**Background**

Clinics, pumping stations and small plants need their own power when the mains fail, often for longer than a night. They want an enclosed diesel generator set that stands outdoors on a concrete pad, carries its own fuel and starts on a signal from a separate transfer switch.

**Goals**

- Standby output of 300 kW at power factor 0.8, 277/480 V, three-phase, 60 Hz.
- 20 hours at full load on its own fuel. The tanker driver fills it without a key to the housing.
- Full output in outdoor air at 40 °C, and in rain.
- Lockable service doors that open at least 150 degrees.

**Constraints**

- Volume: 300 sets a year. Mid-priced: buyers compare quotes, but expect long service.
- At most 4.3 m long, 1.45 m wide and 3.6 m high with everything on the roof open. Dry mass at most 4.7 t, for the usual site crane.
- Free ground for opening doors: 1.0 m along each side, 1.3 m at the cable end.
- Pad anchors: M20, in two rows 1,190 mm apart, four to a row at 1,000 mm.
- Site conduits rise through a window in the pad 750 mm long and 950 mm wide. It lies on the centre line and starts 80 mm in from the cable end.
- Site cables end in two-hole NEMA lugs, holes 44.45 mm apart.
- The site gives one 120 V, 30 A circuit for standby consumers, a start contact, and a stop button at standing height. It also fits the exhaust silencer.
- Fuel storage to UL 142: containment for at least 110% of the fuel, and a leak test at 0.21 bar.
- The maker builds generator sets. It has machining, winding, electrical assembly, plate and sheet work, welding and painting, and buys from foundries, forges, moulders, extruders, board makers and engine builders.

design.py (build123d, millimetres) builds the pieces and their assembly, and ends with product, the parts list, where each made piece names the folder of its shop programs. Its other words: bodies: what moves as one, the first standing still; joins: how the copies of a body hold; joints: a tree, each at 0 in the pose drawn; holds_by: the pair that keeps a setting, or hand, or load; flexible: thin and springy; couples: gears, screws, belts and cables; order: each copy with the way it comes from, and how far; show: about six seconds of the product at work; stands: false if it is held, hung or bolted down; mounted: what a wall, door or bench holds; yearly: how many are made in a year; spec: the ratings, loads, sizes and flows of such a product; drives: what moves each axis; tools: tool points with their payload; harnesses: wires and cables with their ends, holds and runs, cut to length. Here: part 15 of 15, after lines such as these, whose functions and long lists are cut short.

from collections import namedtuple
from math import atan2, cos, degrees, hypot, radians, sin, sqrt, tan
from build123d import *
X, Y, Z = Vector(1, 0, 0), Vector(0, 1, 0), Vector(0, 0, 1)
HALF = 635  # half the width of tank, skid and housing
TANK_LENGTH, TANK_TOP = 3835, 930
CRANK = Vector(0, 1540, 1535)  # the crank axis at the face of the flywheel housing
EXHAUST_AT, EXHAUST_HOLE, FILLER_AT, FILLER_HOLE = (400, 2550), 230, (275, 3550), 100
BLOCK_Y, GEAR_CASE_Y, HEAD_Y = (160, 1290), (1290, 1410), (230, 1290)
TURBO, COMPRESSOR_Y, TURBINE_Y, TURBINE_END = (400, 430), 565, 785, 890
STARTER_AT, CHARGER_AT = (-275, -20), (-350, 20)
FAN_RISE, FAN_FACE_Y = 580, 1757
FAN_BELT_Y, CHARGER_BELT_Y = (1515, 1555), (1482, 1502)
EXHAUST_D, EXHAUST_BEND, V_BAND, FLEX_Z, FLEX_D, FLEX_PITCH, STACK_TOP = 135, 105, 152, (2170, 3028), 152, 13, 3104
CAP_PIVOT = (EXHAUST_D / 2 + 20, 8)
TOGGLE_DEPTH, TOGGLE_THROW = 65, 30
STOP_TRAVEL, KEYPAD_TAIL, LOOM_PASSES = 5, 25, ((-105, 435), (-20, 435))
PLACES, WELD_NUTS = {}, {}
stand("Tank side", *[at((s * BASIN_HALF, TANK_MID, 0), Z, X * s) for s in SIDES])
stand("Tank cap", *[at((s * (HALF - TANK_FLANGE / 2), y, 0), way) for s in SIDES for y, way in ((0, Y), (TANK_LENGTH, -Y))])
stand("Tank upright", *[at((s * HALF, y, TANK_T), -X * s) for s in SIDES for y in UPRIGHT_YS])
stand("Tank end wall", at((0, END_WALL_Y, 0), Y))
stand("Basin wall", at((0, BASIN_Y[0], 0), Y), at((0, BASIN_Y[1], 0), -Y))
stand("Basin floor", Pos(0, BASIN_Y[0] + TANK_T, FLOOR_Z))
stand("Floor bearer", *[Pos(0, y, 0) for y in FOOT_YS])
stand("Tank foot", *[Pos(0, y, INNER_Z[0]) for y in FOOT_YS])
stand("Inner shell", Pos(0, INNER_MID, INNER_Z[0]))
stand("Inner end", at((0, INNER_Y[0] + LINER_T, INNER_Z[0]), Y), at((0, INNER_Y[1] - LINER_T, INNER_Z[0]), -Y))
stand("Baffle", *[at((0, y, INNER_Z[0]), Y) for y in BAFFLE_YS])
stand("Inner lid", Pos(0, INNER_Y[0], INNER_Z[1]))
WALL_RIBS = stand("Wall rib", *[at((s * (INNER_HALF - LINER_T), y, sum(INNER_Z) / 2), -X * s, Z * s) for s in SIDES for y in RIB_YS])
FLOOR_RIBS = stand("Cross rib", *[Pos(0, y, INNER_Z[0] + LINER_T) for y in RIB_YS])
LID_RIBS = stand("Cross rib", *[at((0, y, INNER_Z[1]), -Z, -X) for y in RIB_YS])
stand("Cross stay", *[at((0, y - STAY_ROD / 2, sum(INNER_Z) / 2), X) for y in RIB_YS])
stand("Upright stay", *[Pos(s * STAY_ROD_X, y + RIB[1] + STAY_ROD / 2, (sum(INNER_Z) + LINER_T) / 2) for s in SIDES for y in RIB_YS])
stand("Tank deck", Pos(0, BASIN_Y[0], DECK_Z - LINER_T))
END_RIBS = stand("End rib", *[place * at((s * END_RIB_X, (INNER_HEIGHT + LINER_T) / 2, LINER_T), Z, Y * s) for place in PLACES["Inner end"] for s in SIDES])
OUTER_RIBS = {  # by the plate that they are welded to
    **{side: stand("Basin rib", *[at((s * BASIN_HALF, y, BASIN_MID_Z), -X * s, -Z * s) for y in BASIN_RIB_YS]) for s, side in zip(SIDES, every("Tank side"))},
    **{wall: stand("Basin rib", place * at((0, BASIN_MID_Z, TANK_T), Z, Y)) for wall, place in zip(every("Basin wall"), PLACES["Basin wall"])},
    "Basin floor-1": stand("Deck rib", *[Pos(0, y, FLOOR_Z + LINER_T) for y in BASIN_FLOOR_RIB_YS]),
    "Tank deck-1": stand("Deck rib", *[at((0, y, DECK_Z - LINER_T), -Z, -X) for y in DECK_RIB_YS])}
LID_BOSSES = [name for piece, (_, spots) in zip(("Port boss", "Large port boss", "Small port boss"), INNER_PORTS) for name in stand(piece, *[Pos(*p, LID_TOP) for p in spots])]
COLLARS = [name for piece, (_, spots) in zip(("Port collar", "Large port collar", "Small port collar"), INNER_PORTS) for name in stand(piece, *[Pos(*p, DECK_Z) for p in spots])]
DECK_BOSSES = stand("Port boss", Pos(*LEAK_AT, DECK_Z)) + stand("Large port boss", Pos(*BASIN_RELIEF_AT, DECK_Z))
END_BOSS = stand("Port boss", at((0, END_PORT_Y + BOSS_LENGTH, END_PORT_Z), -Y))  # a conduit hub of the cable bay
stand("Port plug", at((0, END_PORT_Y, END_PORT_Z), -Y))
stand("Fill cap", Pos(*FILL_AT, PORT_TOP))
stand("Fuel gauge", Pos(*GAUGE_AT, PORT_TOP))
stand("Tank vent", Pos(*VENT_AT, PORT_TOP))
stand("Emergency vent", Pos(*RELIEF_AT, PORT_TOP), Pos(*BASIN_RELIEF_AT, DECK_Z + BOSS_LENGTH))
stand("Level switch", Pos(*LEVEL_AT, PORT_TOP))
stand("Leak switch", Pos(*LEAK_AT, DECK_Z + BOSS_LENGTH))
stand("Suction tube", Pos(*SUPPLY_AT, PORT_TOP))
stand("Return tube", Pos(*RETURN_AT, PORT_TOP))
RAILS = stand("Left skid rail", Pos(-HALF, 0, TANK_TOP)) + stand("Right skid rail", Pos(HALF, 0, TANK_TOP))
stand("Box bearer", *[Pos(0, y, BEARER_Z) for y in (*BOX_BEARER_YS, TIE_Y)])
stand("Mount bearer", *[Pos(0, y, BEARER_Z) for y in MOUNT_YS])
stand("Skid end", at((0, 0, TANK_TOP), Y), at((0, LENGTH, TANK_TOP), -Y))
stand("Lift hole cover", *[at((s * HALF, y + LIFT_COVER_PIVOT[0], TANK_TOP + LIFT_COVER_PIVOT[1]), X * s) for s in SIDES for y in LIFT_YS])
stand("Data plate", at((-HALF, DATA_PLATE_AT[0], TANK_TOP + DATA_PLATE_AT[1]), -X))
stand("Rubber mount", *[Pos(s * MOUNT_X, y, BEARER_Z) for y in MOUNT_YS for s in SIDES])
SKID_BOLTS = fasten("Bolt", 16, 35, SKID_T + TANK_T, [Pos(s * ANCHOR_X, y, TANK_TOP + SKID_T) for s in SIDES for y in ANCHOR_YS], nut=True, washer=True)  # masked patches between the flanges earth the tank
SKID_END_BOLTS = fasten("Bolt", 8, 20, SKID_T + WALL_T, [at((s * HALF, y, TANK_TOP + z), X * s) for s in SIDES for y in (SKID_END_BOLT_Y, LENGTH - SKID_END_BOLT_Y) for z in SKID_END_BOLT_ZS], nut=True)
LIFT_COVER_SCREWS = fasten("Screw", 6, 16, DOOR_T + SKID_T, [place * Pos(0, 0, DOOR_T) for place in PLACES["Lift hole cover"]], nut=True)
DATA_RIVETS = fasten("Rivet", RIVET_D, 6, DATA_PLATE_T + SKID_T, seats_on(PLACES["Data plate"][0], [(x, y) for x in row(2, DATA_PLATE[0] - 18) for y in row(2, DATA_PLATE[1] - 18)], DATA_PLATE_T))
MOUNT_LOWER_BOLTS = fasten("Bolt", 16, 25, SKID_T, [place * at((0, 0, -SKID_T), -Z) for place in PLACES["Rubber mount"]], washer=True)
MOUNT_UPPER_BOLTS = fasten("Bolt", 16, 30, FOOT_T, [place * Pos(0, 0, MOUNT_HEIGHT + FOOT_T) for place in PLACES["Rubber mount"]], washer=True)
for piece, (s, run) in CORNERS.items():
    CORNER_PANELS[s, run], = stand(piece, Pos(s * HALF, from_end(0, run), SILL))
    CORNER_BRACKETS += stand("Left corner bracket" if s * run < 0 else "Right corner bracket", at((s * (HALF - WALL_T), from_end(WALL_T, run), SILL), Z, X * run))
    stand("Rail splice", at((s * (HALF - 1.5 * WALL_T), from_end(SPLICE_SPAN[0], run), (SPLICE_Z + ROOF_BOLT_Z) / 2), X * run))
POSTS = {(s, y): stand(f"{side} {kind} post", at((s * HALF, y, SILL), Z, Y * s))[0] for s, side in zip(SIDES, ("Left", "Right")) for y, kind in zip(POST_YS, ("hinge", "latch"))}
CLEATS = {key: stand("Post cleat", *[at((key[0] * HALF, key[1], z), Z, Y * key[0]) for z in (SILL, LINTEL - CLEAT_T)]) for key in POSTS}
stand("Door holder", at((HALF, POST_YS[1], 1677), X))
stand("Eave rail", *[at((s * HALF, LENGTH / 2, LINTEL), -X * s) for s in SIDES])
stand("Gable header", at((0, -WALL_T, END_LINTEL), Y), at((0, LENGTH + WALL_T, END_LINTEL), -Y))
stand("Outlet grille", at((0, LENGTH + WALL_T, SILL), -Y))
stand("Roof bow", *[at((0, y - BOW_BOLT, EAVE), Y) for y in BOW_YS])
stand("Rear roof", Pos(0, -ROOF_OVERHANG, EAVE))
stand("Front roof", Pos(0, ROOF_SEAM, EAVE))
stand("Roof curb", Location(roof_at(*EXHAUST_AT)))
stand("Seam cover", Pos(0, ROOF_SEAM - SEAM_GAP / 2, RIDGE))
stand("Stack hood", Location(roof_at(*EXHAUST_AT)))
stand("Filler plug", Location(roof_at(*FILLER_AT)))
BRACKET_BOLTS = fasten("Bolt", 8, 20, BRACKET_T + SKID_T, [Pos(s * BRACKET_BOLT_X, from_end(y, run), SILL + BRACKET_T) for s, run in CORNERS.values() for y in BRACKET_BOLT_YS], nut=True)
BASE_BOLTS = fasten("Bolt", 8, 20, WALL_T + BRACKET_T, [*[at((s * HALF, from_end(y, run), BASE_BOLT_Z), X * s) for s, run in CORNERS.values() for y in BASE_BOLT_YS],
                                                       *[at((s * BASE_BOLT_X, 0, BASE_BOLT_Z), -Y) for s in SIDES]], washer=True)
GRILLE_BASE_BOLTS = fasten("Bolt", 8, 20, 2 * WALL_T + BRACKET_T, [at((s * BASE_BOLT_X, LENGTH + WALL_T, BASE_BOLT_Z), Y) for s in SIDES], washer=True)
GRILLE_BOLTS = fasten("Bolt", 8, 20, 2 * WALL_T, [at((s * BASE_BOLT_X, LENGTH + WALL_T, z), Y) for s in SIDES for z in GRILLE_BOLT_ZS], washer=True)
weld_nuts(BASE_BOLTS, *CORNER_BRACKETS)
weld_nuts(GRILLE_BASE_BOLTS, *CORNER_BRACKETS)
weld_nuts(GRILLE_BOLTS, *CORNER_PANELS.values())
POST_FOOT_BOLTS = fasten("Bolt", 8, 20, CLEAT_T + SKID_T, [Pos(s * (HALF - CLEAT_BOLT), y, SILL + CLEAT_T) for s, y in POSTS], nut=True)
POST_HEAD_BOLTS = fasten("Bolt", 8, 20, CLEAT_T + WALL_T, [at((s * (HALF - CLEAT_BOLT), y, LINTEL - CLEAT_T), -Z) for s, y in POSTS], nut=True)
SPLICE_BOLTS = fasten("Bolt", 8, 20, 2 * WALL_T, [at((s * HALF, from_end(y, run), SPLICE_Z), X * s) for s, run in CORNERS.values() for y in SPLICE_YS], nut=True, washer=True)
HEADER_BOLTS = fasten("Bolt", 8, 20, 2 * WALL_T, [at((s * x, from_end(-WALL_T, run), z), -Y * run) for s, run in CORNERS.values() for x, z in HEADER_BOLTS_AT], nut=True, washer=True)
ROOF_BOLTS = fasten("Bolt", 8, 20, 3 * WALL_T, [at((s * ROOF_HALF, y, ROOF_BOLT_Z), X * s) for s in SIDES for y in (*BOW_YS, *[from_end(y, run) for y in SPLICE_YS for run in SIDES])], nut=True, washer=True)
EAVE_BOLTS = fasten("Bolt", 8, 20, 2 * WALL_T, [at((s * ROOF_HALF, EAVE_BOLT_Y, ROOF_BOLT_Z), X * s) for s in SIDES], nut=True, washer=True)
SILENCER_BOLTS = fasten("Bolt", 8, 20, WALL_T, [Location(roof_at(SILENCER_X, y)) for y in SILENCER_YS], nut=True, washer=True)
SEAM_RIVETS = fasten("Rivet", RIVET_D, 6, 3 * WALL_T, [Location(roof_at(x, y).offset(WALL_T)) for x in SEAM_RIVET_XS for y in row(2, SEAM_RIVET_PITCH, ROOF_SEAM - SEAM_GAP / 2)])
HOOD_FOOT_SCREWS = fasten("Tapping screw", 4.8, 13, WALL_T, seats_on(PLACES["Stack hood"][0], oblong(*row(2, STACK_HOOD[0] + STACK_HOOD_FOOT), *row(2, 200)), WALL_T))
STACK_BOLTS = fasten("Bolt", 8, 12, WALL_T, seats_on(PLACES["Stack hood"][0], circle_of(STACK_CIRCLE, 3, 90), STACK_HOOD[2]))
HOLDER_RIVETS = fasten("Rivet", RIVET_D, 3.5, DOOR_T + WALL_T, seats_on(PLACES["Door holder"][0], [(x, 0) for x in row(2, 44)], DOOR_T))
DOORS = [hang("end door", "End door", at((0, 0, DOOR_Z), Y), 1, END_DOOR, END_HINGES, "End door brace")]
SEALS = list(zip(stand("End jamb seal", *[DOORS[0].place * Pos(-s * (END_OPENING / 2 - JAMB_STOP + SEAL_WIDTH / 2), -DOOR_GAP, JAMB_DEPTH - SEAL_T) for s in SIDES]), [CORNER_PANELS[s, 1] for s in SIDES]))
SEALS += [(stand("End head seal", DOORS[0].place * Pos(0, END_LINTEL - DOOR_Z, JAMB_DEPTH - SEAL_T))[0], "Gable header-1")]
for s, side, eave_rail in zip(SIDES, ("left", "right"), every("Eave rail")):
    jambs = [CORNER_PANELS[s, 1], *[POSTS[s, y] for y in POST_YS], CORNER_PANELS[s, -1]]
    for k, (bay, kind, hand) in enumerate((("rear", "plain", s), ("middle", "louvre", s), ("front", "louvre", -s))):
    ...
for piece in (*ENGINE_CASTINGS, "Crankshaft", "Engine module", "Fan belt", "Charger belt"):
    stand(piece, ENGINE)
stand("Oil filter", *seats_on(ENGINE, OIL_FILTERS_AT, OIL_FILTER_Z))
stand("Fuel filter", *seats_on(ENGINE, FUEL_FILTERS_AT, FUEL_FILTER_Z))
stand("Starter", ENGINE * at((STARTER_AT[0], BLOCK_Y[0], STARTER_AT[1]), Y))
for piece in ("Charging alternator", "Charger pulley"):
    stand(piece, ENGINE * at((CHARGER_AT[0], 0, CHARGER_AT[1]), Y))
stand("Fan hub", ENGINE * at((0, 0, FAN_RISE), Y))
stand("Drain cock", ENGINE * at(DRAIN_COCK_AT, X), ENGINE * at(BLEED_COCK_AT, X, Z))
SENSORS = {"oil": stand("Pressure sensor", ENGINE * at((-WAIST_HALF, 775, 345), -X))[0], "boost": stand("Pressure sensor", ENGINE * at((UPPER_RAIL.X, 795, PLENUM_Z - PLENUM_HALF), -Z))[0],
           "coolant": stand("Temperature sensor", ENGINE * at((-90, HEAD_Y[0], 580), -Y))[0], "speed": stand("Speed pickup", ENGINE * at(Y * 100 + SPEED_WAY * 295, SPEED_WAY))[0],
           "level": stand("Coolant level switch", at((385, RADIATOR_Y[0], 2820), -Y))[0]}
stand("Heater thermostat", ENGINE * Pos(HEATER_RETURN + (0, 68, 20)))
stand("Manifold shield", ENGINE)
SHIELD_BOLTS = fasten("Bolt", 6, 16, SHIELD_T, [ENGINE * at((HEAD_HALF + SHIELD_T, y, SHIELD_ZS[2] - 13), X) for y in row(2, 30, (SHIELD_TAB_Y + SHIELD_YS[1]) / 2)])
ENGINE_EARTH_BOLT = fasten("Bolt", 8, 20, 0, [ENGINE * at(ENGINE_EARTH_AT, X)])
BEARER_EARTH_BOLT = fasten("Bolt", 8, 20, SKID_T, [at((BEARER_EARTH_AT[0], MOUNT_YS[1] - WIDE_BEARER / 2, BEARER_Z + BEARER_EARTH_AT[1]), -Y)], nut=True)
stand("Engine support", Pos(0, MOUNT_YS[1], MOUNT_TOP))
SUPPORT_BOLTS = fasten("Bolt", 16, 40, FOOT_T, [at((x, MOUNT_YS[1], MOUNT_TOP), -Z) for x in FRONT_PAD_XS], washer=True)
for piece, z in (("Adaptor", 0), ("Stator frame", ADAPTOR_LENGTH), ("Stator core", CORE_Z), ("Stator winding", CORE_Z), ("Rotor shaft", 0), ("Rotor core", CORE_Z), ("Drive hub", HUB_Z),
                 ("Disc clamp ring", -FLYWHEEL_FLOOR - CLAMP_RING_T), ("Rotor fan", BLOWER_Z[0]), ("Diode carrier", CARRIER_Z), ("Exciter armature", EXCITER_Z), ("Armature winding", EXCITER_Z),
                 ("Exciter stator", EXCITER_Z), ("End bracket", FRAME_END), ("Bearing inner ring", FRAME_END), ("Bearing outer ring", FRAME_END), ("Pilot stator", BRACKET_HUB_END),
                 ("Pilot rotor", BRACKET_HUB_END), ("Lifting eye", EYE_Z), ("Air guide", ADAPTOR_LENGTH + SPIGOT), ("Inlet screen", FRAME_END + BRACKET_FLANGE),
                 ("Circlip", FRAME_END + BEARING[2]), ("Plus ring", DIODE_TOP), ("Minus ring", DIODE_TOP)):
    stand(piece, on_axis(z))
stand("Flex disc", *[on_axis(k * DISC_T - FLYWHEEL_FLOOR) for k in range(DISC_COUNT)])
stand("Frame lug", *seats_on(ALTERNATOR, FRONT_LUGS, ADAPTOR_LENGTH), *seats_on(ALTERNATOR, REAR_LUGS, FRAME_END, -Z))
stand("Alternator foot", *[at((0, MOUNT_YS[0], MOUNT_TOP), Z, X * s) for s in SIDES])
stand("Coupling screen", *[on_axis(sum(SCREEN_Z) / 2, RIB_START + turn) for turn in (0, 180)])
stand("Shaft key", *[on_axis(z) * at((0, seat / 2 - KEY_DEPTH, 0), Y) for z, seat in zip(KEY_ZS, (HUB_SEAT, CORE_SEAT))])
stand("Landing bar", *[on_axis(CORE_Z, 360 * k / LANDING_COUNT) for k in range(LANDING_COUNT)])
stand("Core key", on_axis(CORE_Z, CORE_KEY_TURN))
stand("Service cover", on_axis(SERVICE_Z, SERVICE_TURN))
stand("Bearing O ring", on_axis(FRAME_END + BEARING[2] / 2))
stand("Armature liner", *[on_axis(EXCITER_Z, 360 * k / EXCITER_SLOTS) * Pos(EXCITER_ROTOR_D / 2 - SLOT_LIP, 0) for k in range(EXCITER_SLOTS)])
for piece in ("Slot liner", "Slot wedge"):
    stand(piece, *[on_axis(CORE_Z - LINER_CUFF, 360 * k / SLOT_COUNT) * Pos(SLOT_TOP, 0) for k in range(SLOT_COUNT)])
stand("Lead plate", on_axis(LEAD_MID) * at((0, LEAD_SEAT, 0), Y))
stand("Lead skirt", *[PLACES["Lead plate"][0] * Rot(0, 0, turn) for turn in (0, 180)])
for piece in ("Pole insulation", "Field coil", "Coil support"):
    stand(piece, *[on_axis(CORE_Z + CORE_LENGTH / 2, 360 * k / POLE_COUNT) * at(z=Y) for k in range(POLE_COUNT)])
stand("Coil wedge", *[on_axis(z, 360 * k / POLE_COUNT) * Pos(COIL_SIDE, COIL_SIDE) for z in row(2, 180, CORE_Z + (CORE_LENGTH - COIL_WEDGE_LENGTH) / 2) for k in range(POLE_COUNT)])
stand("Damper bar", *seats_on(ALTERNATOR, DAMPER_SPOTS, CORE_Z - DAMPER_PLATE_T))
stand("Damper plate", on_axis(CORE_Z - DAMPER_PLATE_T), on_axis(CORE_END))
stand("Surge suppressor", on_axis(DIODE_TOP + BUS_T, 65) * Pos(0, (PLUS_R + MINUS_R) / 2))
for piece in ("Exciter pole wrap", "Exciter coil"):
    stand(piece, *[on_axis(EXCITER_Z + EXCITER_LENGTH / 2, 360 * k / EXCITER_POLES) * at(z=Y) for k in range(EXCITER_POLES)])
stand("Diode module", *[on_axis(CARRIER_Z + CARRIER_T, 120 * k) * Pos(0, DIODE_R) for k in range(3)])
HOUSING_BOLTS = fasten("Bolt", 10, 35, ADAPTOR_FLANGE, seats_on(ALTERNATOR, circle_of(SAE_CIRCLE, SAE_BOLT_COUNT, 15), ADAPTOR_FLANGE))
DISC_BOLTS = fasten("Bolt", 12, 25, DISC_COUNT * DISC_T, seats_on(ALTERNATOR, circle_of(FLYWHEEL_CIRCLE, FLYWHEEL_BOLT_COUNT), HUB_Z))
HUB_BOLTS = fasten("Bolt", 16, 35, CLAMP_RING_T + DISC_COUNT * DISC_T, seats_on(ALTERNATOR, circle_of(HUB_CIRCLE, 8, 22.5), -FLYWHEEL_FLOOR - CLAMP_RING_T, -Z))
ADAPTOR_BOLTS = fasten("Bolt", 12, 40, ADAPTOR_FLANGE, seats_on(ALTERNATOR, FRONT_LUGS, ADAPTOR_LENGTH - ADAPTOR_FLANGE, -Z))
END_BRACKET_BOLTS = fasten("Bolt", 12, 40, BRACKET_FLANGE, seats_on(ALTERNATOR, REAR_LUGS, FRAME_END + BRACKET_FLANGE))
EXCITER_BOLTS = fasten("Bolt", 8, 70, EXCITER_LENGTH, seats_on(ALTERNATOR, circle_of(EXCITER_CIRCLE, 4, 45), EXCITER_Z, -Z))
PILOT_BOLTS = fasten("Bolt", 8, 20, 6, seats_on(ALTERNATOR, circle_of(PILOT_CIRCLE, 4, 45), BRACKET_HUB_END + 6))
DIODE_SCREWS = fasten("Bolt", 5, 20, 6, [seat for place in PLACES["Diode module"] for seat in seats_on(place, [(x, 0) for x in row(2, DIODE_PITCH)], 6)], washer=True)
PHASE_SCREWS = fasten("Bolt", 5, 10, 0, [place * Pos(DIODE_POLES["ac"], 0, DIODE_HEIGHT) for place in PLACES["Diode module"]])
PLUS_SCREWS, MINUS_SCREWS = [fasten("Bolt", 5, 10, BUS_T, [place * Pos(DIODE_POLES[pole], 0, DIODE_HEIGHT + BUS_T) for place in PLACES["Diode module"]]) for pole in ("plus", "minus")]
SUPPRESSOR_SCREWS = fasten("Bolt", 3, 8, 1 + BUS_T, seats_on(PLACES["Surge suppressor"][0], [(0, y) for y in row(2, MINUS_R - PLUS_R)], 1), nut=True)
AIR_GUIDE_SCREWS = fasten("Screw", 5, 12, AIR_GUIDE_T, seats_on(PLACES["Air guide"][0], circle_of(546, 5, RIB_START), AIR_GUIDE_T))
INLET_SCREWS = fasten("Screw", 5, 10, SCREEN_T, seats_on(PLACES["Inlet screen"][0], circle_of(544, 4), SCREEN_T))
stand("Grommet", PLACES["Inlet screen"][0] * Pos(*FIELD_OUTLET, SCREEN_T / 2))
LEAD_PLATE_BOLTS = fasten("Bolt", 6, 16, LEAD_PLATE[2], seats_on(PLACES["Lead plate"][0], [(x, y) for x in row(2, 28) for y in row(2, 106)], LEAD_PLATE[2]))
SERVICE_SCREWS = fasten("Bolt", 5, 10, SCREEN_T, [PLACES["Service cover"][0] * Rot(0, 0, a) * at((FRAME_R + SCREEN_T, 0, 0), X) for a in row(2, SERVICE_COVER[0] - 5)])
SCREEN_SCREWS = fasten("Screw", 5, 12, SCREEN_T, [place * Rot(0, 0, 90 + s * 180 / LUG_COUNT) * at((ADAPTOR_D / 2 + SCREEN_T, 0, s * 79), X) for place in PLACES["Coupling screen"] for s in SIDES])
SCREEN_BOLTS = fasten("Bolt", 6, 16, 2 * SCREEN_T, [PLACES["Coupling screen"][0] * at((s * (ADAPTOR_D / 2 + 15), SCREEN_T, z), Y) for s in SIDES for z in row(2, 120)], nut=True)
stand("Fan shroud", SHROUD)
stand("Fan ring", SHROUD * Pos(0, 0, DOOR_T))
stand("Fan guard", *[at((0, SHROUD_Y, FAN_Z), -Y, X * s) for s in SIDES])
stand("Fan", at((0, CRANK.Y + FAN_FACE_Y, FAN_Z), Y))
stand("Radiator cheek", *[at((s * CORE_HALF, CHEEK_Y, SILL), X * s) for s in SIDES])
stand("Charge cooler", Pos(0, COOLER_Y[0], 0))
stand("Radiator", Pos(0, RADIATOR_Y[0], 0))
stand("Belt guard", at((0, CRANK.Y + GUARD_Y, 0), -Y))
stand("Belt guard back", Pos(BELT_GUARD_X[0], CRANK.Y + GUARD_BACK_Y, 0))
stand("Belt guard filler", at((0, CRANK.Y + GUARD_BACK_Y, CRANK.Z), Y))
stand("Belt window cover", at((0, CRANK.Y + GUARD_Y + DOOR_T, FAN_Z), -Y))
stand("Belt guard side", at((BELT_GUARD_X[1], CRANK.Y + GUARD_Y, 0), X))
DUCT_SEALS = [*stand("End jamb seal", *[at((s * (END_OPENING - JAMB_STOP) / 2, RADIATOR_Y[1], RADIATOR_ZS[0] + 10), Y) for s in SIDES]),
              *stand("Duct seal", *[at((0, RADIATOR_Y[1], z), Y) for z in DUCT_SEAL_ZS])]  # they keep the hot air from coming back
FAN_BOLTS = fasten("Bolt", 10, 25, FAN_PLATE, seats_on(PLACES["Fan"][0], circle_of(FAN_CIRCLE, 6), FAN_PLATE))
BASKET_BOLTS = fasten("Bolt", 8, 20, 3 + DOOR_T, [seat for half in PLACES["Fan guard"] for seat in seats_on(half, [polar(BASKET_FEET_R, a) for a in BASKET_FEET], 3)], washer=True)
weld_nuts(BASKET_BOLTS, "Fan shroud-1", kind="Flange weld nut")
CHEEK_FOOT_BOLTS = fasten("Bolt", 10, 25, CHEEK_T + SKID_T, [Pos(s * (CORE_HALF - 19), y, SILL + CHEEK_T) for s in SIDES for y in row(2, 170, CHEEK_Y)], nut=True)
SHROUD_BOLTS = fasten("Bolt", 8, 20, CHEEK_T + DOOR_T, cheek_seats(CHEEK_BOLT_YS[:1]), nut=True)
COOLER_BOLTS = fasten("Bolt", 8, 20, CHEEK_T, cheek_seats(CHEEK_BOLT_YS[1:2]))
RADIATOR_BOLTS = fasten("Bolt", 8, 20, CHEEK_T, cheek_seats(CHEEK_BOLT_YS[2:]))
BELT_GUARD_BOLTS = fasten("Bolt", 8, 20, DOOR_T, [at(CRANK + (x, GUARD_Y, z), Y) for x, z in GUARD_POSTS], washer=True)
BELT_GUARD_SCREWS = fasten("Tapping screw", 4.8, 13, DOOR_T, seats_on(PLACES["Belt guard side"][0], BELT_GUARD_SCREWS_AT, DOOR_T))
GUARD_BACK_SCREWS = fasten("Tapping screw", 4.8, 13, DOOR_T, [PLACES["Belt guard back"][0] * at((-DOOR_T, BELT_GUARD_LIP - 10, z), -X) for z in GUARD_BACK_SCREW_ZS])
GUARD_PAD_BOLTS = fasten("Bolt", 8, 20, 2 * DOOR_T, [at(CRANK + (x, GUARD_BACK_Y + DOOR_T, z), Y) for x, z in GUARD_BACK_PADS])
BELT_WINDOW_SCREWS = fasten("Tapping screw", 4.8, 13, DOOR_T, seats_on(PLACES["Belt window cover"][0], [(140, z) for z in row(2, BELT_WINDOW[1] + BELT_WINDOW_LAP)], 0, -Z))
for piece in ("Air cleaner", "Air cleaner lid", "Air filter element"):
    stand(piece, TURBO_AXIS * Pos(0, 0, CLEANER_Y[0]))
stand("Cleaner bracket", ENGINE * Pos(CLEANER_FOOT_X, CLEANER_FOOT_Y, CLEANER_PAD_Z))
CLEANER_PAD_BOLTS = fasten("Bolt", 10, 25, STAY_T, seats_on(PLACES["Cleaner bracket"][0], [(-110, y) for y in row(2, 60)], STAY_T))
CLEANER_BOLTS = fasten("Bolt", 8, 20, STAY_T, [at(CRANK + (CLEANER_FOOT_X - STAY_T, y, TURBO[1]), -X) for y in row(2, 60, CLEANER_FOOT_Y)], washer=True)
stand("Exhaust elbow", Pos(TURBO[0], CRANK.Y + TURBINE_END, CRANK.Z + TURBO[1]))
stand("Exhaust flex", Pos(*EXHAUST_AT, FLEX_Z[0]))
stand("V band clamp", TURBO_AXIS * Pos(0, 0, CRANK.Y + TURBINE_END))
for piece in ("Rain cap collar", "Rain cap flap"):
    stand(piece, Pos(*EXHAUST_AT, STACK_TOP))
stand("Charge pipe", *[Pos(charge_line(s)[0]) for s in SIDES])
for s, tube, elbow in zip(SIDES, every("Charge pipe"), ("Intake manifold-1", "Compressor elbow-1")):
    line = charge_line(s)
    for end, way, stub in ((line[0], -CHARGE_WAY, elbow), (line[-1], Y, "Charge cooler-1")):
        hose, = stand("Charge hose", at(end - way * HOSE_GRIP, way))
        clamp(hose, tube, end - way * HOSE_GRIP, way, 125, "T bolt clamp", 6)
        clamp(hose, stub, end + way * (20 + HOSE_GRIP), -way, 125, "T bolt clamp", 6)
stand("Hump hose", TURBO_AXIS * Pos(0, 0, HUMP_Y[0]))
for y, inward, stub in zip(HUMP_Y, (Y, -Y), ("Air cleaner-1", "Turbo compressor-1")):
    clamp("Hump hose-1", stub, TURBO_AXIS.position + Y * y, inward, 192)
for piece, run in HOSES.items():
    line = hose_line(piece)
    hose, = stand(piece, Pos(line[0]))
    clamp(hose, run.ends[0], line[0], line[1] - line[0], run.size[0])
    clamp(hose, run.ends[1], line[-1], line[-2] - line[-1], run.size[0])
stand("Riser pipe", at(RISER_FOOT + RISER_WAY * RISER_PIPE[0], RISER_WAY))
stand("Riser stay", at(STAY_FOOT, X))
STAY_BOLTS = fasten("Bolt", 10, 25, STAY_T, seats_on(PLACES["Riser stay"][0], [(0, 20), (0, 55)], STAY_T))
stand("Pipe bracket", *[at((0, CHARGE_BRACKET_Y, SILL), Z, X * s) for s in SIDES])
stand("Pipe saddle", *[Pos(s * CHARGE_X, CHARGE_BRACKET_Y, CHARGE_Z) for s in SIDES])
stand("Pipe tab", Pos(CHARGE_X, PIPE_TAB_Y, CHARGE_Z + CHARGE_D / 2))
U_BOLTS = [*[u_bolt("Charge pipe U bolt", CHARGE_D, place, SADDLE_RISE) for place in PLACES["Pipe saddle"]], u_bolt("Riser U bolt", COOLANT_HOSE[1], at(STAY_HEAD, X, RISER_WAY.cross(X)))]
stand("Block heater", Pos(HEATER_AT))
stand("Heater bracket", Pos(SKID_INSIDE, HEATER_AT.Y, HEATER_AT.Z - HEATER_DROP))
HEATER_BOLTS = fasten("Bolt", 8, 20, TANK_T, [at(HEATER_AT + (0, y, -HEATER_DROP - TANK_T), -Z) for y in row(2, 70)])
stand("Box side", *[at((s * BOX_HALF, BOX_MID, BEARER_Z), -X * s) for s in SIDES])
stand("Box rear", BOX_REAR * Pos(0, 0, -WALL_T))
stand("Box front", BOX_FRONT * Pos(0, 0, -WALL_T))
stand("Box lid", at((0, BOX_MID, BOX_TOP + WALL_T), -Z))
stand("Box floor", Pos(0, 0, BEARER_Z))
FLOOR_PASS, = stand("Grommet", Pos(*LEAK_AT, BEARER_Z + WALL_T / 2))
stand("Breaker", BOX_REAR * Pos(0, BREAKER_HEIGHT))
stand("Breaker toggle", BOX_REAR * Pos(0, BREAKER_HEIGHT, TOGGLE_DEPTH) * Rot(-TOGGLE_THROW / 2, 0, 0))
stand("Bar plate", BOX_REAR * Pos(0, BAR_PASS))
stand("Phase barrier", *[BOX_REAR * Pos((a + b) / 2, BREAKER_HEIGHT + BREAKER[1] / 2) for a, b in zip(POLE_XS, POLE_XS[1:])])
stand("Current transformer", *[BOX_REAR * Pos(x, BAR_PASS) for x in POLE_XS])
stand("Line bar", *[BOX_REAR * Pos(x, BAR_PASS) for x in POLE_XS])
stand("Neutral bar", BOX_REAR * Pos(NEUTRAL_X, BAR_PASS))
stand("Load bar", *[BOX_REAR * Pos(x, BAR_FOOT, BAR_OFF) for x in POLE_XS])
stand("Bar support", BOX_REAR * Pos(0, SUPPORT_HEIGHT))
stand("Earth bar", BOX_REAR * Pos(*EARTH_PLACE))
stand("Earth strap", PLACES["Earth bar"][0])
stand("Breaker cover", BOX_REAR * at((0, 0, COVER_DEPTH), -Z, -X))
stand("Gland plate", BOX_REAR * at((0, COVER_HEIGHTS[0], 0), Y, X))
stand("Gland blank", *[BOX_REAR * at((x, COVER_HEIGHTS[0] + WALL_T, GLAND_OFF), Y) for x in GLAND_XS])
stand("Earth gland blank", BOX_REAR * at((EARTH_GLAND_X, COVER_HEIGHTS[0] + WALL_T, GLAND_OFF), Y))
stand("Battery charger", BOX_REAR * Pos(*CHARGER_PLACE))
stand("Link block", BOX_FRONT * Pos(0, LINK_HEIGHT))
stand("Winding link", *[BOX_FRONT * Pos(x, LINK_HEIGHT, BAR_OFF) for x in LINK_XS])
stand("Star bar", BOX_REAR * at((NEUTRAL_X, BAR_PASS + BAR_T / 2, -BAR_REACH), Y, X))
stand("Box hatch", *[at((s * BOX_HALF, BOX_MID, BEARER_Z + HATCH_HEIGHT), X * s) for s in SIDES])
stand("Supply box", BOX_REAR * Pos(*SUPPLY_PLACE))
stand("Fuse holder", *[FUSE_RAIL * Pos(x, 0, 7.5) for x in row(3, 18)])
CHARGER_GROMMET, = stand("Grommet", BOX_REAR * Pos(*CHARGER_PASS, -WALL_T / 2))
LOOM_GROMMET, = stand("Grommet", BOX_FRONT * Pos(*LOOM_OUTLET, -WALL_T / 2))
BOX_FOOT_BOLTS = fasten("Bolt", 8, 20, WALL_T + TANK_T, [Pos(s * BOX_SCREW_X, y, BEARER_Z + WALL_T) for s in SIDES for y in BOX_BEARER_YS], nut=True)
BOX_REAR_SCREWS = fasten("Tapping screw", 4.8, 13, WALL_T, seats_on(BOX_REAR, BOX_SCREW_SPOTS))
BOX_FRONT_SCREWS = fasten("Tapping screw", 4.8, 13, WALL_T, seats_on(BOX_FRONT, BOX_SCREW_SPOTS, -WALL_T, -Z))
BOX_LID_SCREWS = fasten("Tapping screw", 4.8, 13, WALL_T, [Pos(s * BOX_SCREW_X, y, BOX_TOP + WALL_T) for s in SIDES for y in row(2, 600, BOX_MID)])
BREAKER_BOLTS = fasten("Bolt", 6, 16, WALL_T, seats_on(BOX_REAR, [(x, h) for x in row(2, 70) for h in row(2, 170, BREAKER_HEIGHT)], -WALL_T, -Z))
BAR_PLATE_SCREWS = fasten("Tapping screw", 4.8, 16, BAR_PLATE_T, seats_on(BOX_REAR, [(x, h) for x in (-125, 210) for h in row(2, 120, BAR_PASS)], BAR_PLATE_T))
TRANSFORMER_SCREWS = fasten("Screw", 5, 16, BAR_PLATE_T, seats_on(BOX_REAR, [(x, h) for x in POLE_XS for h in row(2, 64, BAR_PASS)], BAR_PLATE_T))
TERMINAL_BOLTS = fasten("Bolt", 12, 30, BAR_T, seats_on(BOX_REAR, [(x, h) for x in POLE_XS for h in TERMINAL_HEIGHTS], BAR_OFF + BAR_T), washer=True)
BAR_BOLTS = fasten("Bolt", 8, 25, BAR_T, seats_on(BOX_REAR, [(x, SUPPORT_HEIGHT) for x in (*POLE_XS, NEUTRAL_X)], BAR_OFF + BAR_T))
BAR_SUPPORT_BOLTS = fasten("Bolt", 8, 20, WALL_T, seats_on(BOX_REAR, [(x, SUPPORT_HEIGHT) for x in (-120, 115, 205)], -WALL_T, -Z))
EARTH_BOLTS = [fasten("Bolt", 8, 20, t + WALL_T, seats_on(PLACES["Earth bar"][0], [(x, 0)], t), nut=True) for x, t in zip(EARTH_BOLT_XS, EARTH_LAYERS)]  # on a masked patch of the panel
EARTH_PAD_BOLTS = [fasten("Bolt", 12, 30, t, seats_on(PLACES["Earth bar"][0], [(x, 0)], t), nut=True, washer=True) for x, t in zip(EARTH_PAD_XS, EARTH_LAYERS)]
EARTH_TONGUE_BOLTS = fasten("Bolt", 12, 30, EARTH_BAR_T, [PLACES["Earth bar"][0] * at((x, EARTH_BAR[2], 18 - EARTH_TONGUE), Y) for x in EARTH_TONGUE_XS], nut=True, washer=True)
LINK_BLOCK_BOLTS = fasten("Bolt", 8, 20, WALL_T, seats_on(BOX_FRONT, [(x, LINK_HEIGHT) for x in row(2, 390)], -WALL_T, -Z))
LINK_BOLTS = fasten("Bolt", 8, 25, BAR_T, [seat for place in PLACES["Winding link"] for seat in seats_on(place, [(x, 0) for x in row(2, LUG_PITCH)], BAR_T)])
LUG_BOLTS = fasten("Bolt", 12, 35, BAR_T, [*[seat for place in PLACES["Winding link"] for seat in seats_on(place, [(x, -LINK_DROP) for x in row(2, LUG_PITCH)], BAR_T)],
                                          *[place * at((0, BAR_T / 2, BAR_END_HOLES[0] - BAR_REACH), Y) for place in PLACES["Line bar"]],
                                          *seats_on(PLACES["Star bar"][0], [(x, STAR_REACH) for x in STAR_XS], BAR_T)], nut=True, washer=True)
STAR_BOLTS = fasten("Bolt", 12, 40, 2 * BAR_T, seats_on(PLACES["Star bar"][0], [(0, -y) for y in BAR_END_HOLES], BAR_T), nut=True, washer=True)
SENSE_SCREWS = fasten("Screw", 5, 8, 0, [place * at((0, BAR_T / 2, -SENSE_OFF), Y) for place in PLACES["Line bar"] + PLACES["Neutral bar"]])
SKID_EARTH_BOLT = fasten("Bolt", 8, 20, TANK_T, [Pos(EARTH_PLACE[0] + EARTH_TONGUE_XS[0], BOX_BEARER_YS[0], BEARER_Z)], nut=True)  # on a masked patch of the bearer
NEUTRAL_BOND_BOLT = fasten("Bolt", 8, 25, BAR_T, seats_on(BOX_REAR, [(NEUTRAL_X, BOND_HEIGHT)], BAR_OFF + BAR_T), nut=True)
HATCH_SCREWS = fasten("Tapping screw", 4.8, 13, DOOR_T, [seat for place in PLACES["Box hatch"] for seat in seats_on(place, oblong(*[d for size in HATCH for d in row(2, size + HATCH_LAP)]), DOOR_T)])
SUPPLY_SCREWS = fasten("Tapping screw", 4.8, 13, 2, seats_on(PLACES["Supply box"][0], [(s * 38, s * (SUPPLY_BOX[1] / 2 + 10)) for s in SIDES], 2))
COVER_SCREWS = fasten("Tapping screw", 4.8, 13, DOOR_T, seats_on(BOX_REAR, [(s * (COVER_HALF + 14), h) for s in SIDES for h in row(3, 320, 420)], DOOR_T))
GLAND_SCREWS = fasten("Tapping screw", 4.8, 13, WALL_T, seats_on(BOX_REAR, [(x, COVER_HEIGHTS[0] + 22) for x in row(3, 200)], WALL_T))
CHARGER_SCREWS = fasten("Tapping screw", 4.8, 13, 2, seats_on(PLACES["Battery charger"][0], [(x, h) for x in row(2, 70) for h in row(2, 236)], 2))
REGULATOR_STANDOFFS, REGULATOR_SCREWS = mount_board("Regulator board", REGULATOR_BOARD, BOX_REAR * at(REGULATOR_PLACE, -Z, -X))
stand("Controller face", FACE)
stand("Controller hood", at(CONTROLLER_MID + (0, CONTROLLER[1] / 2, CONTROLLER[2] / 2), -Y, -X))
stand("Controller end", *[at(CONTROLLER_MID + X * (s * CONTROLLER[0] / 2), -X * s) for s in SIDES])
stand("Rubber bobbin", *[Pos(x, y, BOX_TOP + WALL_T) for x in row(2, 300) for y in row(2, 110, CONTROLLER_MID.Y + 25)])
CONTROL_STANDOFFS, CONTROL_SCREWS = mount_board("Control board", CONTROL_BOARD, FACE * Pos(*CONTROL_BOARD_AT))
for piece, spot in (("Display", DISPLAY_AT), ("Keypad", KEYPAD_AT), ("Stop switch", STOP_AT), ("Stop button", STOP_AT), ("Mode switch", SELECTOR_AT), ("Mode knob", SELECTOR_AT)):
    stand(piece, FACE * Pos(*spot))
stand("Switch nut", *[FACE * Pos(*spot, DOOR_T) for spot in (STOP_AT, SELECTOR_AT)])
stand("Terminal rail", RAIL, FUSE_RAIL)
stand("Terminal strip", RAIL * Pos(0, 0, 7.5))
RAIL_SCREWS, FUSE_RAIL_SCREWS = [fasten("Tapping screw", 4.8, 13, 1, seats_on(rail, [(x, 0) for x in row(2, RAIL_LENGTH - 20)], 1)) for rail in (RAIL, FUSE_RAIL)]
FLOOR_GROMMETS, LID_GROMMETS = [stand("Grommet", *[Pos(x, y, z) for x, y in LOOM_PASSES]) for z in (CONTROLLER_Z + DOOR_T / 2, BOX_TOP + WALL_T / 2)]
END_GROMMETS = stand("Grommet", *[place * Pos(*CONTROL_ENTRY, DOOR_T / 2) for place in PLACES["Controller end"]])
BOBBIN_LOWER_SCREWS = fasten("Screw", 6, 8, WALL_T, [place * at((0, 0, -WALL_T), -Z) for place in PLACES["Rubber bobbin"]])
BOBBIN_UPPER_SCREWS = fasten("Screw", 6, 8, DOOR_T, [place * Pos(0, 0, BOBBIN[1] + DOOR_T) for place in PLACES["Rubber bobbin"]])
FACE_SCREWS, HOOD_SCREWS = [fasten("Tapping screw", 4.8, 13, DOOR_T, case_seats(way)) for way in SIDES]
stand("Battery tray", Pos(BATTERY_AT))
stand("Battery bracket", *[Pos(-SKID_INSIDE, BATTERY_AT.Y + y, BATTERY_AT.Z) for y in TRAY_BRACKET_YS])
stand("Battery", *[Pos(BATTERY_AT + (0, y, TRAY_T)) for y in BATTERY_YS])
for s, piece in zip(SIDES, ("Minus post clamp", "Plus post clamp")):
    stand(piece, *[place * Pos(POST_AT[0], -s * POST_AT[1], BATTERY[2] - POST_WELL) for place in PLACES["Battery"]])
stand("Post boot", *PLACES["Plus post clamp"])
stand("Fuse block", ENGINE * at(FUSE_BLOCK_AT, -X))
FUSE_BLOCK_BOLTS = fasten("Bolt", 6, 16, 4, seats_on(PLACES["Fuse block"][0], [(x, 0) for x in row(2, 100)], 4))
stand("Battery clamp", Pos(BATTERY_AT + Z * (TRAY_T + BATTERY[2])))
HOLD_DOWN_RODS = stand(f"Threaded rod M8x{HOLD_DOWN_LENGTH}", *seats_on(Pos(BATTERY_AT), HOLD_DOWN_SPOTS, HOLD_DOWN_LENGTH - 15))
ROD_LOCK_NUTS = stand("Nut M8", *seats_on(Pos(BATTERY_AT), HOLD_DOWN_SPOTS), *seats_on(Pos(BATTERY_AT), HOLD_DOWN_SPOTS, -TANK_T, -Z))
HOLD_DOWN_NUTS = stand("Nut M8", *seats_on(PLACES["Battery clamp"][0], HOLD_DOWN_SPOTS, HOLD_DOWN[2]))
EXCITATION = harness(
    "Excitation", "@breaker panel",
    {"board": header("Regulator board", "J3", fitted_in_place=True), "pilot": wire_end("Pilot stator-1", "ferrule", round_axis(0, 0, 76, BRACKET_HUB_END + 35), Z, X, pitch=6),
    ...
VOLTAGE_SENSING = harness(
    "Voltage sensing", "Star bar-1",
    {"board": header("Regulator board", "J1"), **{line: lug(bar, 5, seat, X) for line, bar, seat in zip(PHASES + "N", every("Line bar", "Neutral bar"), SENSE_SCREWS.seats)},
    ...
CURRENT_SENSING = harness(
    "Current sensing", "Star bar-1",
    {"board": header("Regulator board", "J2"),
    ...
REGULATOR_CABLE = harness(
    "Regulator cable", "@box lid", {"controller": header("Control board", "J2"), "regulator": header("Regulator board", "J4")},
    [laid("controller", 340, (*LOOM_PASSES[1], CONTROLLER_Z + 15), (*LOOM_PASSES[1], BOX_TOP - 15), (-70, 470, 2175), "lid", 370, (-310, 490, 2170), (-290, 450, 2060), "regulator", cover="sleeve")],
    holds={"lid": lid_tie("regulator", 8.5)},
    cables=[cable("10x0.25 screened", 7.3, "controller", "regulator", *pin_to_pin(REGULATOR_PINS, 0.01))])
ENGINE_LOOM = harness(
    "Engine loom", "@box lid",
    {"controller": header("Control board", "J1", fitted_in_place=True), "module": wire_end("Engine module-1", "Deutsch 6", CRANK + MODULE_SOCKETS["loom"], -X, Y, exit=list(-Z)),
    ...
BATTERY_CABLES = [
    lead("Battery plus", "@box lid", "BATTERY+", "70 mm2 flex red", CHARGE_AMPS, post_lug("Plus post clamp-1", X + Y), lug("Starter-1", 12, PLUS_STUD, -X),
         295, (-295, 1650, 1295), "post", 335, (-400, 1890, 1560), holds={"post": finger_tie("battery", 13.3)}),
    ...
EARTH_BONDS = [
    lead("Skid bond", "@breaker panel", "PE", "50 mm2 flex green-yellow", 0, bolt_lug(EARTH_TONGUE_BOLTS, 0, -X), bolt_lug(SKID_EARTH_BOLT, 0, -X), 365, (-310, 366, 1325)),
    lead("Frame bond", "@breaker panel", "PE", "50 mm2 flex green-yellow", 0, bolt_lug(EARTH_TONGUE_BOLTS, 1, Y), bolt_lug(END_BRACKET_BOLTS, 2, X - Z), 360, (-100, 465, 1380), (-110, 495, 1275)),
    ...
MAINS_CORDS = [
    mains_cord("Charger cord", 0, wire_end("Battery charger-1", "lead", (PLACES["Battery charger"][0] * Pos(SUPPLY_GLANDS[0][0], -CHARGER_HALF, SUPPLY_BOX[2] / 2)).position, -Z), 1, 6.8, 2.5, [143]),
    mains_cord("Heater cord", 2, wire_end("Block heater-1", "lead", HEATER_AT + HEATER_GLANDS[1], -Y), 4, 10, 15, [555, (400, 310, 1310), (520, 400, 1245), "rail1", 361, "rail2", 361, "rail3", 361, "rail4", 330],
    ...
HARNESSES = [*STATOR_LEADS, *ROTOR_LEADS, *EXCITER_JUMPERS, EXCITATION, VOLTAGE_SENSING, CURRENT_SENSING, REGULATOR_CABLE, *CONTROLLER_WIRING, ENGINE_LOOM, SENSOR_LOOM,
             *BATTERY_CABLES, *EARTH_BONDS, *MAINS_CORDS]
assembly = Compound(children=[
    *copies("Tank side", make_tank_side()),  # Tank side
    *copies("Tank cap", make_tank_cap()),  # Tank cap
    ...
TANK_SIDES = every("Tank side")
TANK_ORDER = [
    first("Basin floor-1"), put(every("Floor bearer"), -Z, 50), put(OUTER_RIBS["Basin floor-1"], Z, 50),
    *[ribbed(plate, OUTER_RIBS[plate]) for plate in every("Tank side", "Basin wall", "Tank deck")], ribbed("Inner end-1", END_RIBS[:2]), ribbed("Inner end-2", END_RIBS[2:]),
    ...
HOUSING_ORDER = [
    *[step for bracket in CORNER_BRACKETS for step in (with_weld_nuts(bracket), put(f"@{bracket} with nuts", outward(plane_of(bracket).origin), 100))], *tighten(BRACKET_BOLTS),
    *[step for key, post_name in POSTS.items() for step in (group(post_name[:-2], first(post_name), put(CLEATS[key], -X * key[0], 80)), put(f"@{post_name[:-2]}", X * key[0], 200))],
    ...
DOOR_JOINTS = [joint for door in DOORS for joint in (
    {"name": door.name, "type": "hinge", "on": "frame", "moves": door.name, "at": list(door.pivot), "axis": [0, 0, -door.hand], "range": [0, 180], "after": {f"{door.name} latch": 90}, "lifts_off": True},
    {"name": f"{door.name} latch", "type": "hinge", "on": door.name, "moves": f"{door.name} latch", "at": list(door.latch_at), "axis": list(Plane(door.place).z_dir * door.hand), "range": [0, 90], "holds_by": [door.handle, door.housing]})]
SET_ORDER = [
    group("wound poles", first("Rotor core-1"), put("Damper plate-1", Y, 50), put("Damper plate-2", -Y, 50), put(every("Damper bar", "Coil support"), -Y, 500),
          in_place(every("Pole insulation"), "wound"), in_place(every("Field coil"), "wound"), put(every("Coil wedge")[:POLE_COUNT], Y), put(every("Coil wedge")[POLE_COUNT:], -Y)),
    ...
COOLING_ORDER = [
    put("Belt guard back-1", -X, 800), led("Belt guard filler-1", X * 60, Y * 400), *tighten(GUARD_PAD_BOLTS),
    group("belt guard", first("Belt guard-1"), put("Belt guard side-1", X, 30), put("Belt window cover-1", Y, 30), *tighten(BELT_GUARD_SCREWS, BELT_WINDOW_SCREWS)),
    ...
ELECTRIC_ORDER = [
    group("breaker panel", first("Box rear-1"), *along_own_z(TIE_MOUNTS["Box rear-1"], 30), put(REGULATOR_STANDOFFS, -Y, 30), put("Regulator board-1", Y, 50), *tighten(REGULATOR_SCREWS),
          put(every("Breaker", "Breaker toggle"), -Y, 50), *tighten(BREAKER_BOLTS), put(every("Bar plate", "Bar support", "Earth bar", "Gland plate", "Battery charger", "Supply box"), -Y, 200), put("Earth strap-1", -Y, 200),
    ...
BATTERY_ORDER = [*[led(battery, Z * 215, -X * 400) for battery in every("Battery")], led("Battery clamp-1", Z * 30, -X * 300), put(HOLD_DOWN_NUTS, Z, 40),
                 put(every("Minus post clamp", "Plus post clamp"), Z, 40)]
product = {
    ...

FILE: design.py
    "joints": [
        {"name": "crankshaft", "type": "hinge", "on": "frame", "moves": "rotor", "at": list(CRANK + Y * 700), "axis": [0, -1, 0]},
        {"name": "fan", "type": "hinge", "on": "frame", "moves": "fan", "at": list(CRANK + (0, FAN_BELT_Y[0], FAN_RISE)), "axis": [0, -1, 0]},
        {"name": "charger pulley", "type": "hinge", "on": "frame", "moves": "charger pulley", "at": list(CRANK + (CHARGER_AT[0], GEAR_CASE_Y[1], CHARGER_AT[1])), "axis": [0, -1, 0]},
        {"name": "rain cap", "type": "hinge", "on": "frame", "moves": "rain cap", "at": [EXHAUST_AT[0], EXHAUST_AT[1] + CAP_PIVOT[0], STACK_TOP + CAP_PIVOT[1]], "axis": [-1, 0, 0],
         "range": [0, 80], "holds_by": "load"},
        {"name": "breaker toggle", "type": "hinge", "on": "frame", "moves": "breaker toggle", "at": list(PLACES["Breaker toggle"][0].position), "axis": [1, 0, 0],
         "range": [0, TOGGLE_THROW], "holds_by": ["Breaker toggle-1", "Breaker-1"]},
        {"name": "stop button", "type": "slide", "on": "frame", "moves": "stop button", "at": list(PLACES["Stop button"][0].position), "axis": [0, 1, 0],
         "range": [0, STOP_TRAVEL], "holds_by": ["Stop button-1", "Stop switch-1"]},
        {"name": "mode knob", "type": "hinge", "on": "frame", "moves": "mode knob", "at": list(PLACES["Mode knob"][0].position), "axis": [0, 1, 0],
         "range": [-45, 45], "holds_by": ["Mode knob-1", "Mode switch-1"]},
        *DOOR_JOINTS,
    ],
    "couples": [
        {"follows": "fan", "drive": "crankshaft", "between": ["Fan hub-1", "Crankshaft-1"], "belt": "Fan belt-1"},
        {"follows": "charger pulley", "drive": "crankshaft", "between": ["Charger pulley-1", "Crankshaft-1"], "belt": "Charger belt-1"},
    ],
    "drives": [{"joint": "crankshaft", "by": ["Engine-1", "Crankshaft-1"], "rated": 1800, "peak": 1980, "speed": 10800, "brake": False}],  # 339 kW at 1800 rpm
    "harnesses": HARNESSES,
    "tools": [],  # it carries no work
    "stands": False, "mounted": TANK_SIDES,  # anchored to a pad
    "order": TANK_ORDER + BATTERY_ORDER + SET_ORDER + ELECTRIC_ORDER + COOLING_ORDER + HOUSING_ORDER,
    "show": [
        {"move": {f"{door.name} latch": 90 for door in DOORS}, "seconds": 0.4},
        {"move": {door.name: 100 for door in DOORS}, "seconds": 1.3},
        {"move": {"mode knob": 45}, "seconds": 0.3},
        {"move": {"crankshaft": 360, "rain cap": 70}, "seconds": 1},
        {"move": {"crankshaft": 1800}, "seconds": 2.4, "steady": True},
        {"move": {"crankshaft": 1980, "breaker toggle": TOGGLE_THROW, "stop button": STOP_TRAVEL}, "seconds": 0.3, "steady": True},
        {"move": {"crankshaft": 2160, "rain cap": 0}, "seconds": 0.6},
    ],
    "spec": {
        "size": [2 * HALF, TANK_LENGTH, 3124], "grams": 4250000,
        "volts": 480, "amps": 451, "hz": 60, "watts": 300000, "ka": 35, "bil_kv": 6, "watts_lost": 19000, "cooling": "IC01", "ip": "IP23",
        "loads": [{"joint": "crankshaft", "newton_metres": 1800}, {"in": "Inner shell-1", "bar": 0.21}],  # the rated torque, and the tank's leak test to UL 142
        "flows": [{"of": "exhaust gas", "bar": 0.07, "in": [EXHAUST_AT[0], CRANK.Y + TURBINE_END + 10, CRANK.Z + TURBO[1]], "out": [*EXHAUST_AT, STACK_TOP - 10],
                   "open": {"rain cap": 70}, "bore": 120}],
        "mates": [["Flywheel housing-1", "SAE housing 1"], ["Adaptor-1", "SAE adaptor 1"], ["Crankshaft-1", "SAE flywheel 14"], ["Flex disc-1", "SAE disc 14"],
                  ["Load bar-1", "NEMA pad 2"], ["Line bar-1", "bar end 40"], ["Current transformer-1", "CT window 40"], ["Gland plate-1", "gland hole M63"],
                  ["Controller face-1", "22 mm hole"], ["Terminal rail-1", "DIN rail"], ["Battery-1", "battery post +"], ["Diode carrier-1", "sink 20"]],
    },
}
